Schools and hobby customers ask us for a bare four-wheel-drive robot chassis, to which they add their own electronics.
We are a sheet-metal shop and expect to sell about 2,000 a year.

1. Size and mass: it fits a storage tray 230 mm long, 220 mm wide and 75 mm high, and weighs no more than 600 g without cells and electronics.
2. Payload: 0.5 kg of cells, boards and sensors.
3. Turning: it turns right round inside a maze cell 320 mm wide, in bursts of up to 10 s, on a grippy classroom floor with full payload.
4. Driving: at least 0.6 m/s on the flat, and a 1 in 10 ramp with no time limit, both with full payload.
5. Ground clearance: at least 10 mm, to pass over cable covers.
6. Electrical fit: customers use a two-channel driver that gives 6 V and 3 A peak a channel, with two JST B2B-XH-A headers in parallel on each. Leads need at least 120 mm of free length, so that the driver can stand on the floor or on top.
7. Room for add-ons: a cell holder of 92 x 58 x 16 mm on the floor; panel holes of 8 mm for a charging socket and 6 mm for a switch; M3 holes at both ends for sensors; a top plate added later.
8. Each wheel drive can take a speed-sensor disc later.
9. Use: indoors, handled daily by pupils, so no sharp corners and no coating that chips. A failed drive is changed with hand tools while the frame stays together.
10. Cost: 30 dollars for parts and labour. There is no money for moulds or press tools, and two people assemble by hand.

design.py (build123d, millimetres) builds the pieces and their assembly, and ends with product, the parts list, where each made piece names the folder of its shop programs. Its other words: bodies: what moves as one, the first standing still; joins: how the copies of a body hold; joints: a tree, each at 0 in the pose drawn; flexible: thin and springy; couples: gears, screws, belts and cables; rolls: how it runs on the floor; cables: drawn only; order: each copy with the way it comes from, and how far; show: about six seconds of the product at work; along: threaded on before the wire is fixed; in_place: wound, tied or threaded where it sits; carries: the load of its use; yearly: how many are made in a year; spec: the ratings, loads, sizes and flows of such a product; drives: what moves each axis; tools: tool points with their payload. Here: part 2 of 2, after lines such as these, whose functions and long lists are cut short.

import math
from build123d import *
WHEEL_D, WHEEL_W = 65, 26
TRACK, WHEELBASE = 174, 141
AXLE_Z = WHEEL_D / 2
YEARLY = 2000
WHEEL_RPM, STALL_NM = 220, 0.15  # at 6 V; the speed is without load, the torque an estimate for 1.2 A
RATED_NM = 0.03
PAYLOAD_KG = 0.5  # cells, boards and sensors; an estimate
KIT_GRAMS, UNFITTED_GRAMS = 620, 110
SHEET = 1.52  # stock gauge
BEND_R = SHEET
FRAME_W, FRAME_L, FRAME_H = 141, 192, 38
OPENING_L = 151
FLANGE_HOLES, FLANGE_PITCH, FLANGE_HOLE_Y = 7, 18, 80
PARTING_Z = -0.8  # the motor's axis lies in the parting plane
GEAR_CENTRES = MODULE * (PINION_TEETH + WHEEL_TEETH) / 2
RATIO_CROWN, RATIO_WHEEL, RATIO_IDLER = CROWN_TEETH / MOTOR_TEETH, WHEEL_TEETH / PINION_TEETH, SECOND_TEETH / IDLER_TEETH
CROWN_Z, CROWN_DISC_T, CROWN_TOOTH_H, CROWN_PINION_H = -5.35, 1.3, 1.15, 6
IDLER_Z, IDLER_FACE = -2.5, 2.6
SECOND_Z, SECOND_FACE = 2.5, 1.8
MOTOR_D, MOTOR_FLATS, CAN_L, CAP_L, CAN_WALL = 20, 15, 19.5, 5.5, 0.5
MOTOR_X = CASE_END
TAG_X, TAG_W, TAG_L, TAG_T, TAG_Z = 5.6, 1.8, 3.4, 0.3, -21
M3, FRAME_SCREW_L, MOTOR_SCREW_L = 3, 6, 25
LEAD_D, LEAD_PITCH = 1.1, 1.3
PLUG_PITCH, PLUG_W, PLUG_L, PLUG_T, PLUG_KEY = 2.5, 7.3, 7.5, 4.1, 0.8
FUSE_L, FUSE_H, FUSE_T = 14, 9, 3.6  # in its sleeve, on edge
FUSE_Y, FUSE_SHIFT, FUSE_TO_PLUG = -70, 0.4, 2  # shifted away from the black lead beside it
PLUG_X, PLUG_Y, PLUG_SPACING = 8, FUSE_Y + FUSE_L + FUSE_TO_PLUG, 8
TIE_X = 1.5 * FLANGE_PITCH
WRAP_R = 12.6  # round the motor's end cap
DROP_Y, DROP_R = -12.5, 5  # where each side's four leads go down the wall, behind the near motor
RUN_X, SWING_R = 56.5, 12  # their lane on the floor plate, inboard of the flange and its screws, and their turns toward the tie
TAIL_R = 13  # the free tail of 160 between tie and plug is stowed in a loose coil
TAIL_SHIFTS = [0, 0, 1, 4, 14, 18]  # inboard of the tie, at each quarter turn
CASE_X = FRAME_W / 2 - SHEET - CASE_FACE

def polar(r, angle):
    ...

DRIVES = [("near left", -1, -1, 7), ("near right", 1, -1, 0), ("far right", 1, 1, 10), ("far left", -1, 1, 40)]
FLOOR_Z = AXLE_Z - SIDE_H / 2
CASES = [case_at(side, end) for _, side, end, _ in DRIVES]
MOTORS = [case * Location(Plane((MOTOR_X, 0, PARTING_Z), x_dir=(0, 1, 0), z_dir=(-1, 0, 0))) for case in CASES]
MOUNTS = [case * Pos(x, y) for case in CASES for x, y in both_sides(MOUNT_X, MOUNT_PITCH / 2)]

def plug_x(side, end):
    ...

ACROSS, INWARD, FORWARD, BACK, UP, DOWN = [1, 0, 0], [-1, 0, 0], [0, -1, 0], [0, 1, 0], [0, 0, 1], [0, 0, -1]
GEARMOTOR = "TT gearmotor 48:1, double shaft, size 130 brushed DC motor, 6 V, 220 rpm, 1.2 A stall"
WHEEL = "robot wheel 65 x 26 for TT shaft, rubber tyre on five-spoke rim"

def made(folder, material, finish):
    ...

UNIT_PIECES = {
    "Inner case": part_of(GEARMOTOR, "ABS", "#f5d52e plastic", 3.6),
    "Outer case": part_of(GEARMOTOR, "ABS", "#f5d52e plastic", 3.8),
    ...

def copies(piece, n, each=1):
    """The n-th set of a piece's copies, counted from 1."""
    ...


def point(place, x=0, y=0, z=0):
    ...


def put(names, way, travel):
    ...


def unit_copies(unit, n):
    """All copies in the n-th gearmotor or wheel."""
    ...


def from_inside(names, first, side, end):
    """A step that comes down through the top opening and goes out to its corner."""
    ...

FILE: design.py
def motor_lead(side, end, up):
    # From the upper (1) or lower (-1) solder tag round the end cap, where the taut strap clamps it, and down the wall between the motors;
    # along the floor plate under the near gearmotor, through the tie, and round the coil of its free tail to the plug
    red = up == end
    pole = 0.5 if red else -0.5
    lane = LEAD_PITCH * (side * pole - end)
    cap_x, hug = CASE_X + PARTING_Z, (MOTOR_FLATS + LEAD_D) / 2
    tag_y = end * (WHEELBASE / 2 - MOTOR_X + TAG_Z + TAG_W - TAG_L)
    wrap_y = tag_y + end * TAG_L * (up > 0)
    wall_x, arch_z = FRAME_W / 2 - SHEET - 2 * LEAD_PITCH + lane, TAG_X + DROP_R + LEAD_PITCH * (up > 0)
    floor_z = FLOOR_Z - AXLE_Z + LEAD_D / 2
    flange_z, swing_y = floor_z + SHEET + LEAD_D / 2, SWING_R - OPENING_L / 2

    from_tag = [((cap_x - hug, tag_y, TAG_X), DOWN)] if up > 0 else []
    round_cap = [((cap_x - hug, wrap_y, -TAG_X), DOWN), ((cap_x, wrap_y, -WRAP_R), ACROSS), ((cap_x + hug, wrap_y, -TAG_X), UP), ((cap_x + hug, wrap_y, TAG_X), UP)]
    if end < 0:
        arch = [((wall_x, (wrap_y + DROP_Y) / 2, arch_z), BACK)]
    else:
        arch = [((wall_x, y, arch_z), FORWARD) for y in (wrap_y - DROP_R, DROP_Y + DROP_R)]
    down_wall = [((wall_x, DROP_Y, z), DOWN) for z in (TAG_X, flange_z + DROP_R)]
    along_floor = [
        ((wall_x - BEND_R, DROP_Y - DROP_R, flange_z), FORWARD),
        ((RUN_X + lane, swing_y + 2 * SWING_R, flange_z), FORWARD),
        ((RUN_X + lane, swing_y + SWING_R, floor_z), FORWARD),
        (((RUN_X + TIE_X) / 2, swing_y - lane, floor_z), INWARD),
        ((TIE_X + lane, swing_y - SWING_R, floor_z), FORWARD),
    ]

    tail, tail_z = [], SHEET - FRAME_H / 2 + LEAD_D / 2 + TAIL_R
    for quarter, shift in enumerate(TAIL_SHIFTS):
        below, ahead = polar(TAIL_R, quarter * math.pi / 2)
        tail.append(((TIE_X - shift + lane, -FLANGE_HOLE_Y - ahead, tail_z - below), [FORWARD, UP, BACK, DOWN][quarter % 4]))
    last_r = (FLANGE_HOLE_Y + TAIL_R + FUSE_Y - DROP_R) / 2
    tail += [((PLUG_X + lane, FUSE_Y - DROP_R - last_r, tail_z + last_r), BACK), ((PLUG_X + lane, FUSE_Y - DROP_R, tail_z), DOWN)]
    to_plug = [((side * (plug_x(side, end) + pole * PLUG_PITCH), y, FLOOR_Z - AXLE_Z + PLUG_T / 2), BACK) for y in (FUSE_Y, FUSE_Y + FUSE_L, PLUG_Y)]

    way = from_tag + round_cap + arch + down_wall + along_floor + tail + to_plug
    through = [["frame", [round(side * x, 2), round(y, 2), round(AXLE_Z + z, 2)], [side * i, j, k]] for (x, y, z), (i, j, k) in way]
    lengths = [through[:-2], through[-2:]] if red else [through]  # the fuse parts the red lead
    return [{"d": LEAD_D, "finish": "#8c1c18 plastic" if red else "black plastic", "through": length} for length in lengths]


bodies, joints, couples, joins, drives = {"frame": []}, [], [], [], []
corner_steps, motor_steps, wheel_steps = [], [], []
for n, ((corner, side, end, _), case, motor) in enumerate(zip(DRIVES, CASES, MOTORS), 1):
    wheel_joint, second_joint, idler_joint, crown_joint, rotor_joint = (f"{corner} {what}" for what in ("wheel", "second gear", "idler", "crown gear", "rotor"))
    bodies[wheel_joint] = [f"{piece}-{n}" for piece in ("Output shaft", "Rim", "Tyre liner", "Tyre")]
    bodies[second_joint] = [f"Second gear-{n}"]
    bodies[idler_joint] = [f"Idler gear-{n}"]
    bodies[crown_joint] = [f"Crown gear-{n}"]
    bodies[rotor_joint] = [f"Motor rotor-{n}", f"Motor pinion-{n}", *copies("Motor coil", n, 3)]
    joints += [
        {"name": name, "type": "hinge", "on": "frame", "moves": name, "at": at, "axis": axis}
        for name, at, axis in (
            (wheel_joint, point(case), ACROSS),
            (second_joint, point(case, GEAR_CENTRES, 0, SECOND_Z), ACROSS),
            (idler_joint, point(case, 0, 0, IDLER_Z), ACROSS),
            (crown_joint, point(case, GEAR_CENTRES, 0, CROWN_Z), ACROSS),
            (rotor_joint, point(motor), [0, -side * end, 0]),
        )
    ]
    couples += [
        {"follows": second_joint, "drive": wheel_joint, "ratio": -RATIO_WHEEL, "between": [f"Second gear-{n}", f"Output shaft-{n}"]},
        {"follows": idler_joint, "drive": second_joint, "ratio": -RATIO_IDLER, "between": [f"Idler gear-{n}", f"Second gear-{n}"]},
        {"follows": crown_joint, "drive": idler_joint, "ratio": -RATIO_WHEEL, "between": [f"Crown gear-{n}", f"Idler gear-{n}"]},
        {"follows": rotor_joint, "drive": crown_joint, "ratio": RATIO_CROWN, "between": [f"Motor pinion-{n}", f"Crown gear-{n}"]},
    ]
    joins += [
        [f"Motor pinion-{n}", f"Motor rotor-{n}", "press"],  # on the knurl
        [f"Motor strap-{n}", f"Inner case-{n}", "snap"],
        [f"Motor strap-{n}", f"Outer case-{n}", "snap"],
        [f"Rim-{n}", f"Output shaft-{n}", "press"],  # the flats drive it, and the ribs keep it on
        [f"Tyre-{n}", f"Rim-{n}", "snap"],  # the lips keep it on; the friction of its stretched beads carries the torque
    ]
    drives.append({"joint": wheel_joint, "by": [f"Motor can-{n}", f"Motor rotor-{n}"], "rated": RATED_NM, "peak": STALL_NM, "speed": WHEEL_RPM * 6, "brake": False})
    # A spanner holds each corner nut from the open side of the channel, before the gearmotors go in
    for screw, way in ((n, 1), (n + len(DRIVES), -1)):
        corner_steps += [put([f"Frame screw-{screw}"], [0, 0, way], 10), from_inside([f"Nut-{len(MOUNTS) + screw}"], [[0, 0, -5 * way]], side, end)]
    motor_steps += [
        from_inside(unit_copies(GEARMOTOR, n), [], side, end),
        put(copies("Motor screw", n, 2), [side, 0, 0], 30),
        put(copies("Nut", n, 2), [-side, 0, 0], 8),
    ]
    # The wheel is squeezed on against the shaft's inner end
    wheel_steps.append(put(unit_copies(WHEEL, n), [side, 0, 0], 20))
joins += [[tie, "End panel-1", "tie"] for tie in copies("Cable tie", 1, 2)]


product = {
    "name": "Four-wheel-drive aluminium robot chassis",
    "yearly": YEARLY,
    "pieces": {
        "Side member": made("side_member", "aluminium 5052-H32", "aluminium"),
        "End panel": made("end_panel", "aluminium 5052-H32", "aluminium"),
        "Floor plate": made("floor_plate", "aluminium 5052-H32", "aluminium"),
        **UNIT_PIECES,
        "Frame screw": {"bought": f"ISO7045 M3x{FRAME_SCREW_L} with nylon patch"},
        "Motor screw": {"bought": f"ISO7045 M3x{MOTOR_SCREW_L} with nylon patch"},  # the patch locks the nut when the cases creep
        "Nut": {"bought": "ISO4032 M3"},
        "Motor fuse": {"bought": "resettable fuse, radial leads, 0.4 A hold, 0.8 A trip", "material": "PVC", "finish": "black plastic", "grams": 0.5},  # in a polyolefin sleeve
        "Motor plug": {"bought": "JST XHP-2 plug, 3 A a pin", "material": "PA6", "finish": "white plastic", "grams": 0.3},  # PA66, with two crimped contacts
        "Cable tie": {"bought": "cable tie 100 x 2.5", "material": "PA6", "finish": "black plastic", "grams": 0.2, "flexible": True},  # PA66
    },
    "bodies": bodies,
    "joins": joins,
    "joints": joints,
    "couples": couples,
    "drives": drives,
    "tools": [{"on": "Floor plate-1", "at": [0, 0, FLOOR_Z], "payload_kg": PAYLOAD_KG}],
    "carries": [{"on": ["Floor plate-1"], "newtons": 10 * PAYLOAD_KG}],
    "rolls": {"along": FORWARD, "wheels": [[f"{corner} wheel", f"Tyre-{n}"] for n, (corner, *_) in enumerate(DRIVES, 1)]},
    # The chassis' wiring ends at four plugs behind the near end panel. Their free tails reach a driver that stands on the floor plate's holes
    # or on the top plate; it has two JST B2B-XH-A headers in parallel on each channel.
    # A jammed motor takes 7 W: each red lead has a resettable fuse of 0.4 A hold and 0.8 A trip just before its plug.
    # Left channel, 2.0 A at stall through the fuses: Motor plug-1 (near) and Motor plug-4 (far), each with a red and a black lead, 1.0 A a pin.
    # Right channel, 2.0 A at stall: Motor plug-2 and Motor plug-3 likewise.
    # Red goes to the lower tag of the near motors and the upper tag of the far ones, so that all four wheels roll the same way.
    # There is no brake, encoder, sensor or fan.
    "cables": [lead for _, side, end, _ in DRIVES for up in (1, -1) for lead in motor_lead(side, end, up)],
    "order": [
        {"put": ["End panel-1"]},
        put(copies("Side member", 1, 2), BACK, 30),
        put(["End panel-2"], BACK, 30),
        *corner_steps,
        *motor_steps,
        put(["Floor plate-1"], DOWN, 10),
        put(copies("Frame screw", 3, 4), DOWN, 10),
        put([*copies("Motor fuse", 1, 4), *copies("Motor plug", 1, 4)], UP, 40),
        {"put": copies("Cable tie", 1, 2), "in_place": "tied"},
        *wheel_steps,
    ],
    "show": [
        {"move": {"roll": 250}, "seconds": 2},
        {"move": {"roll": 0}, "seconds": 2},
        {"move": {f"{corner} wheel": 360 * side for corner, side, *_ in DRIVES}, "seconds": 2},
    ],
    "spec": {
        "size": [TRACK + WHEEL_W, WHEELBASE + WHEEL_D, WHEEL_D],
        "grams": KIT_GRAMS - UNFITTED_GRAMS,
        "volts": 6,
        "loads": [{"joint": f"{corner} wheel", "newton_metres": STALL_NM} for corner, *_ in DRIVES],
    },
}
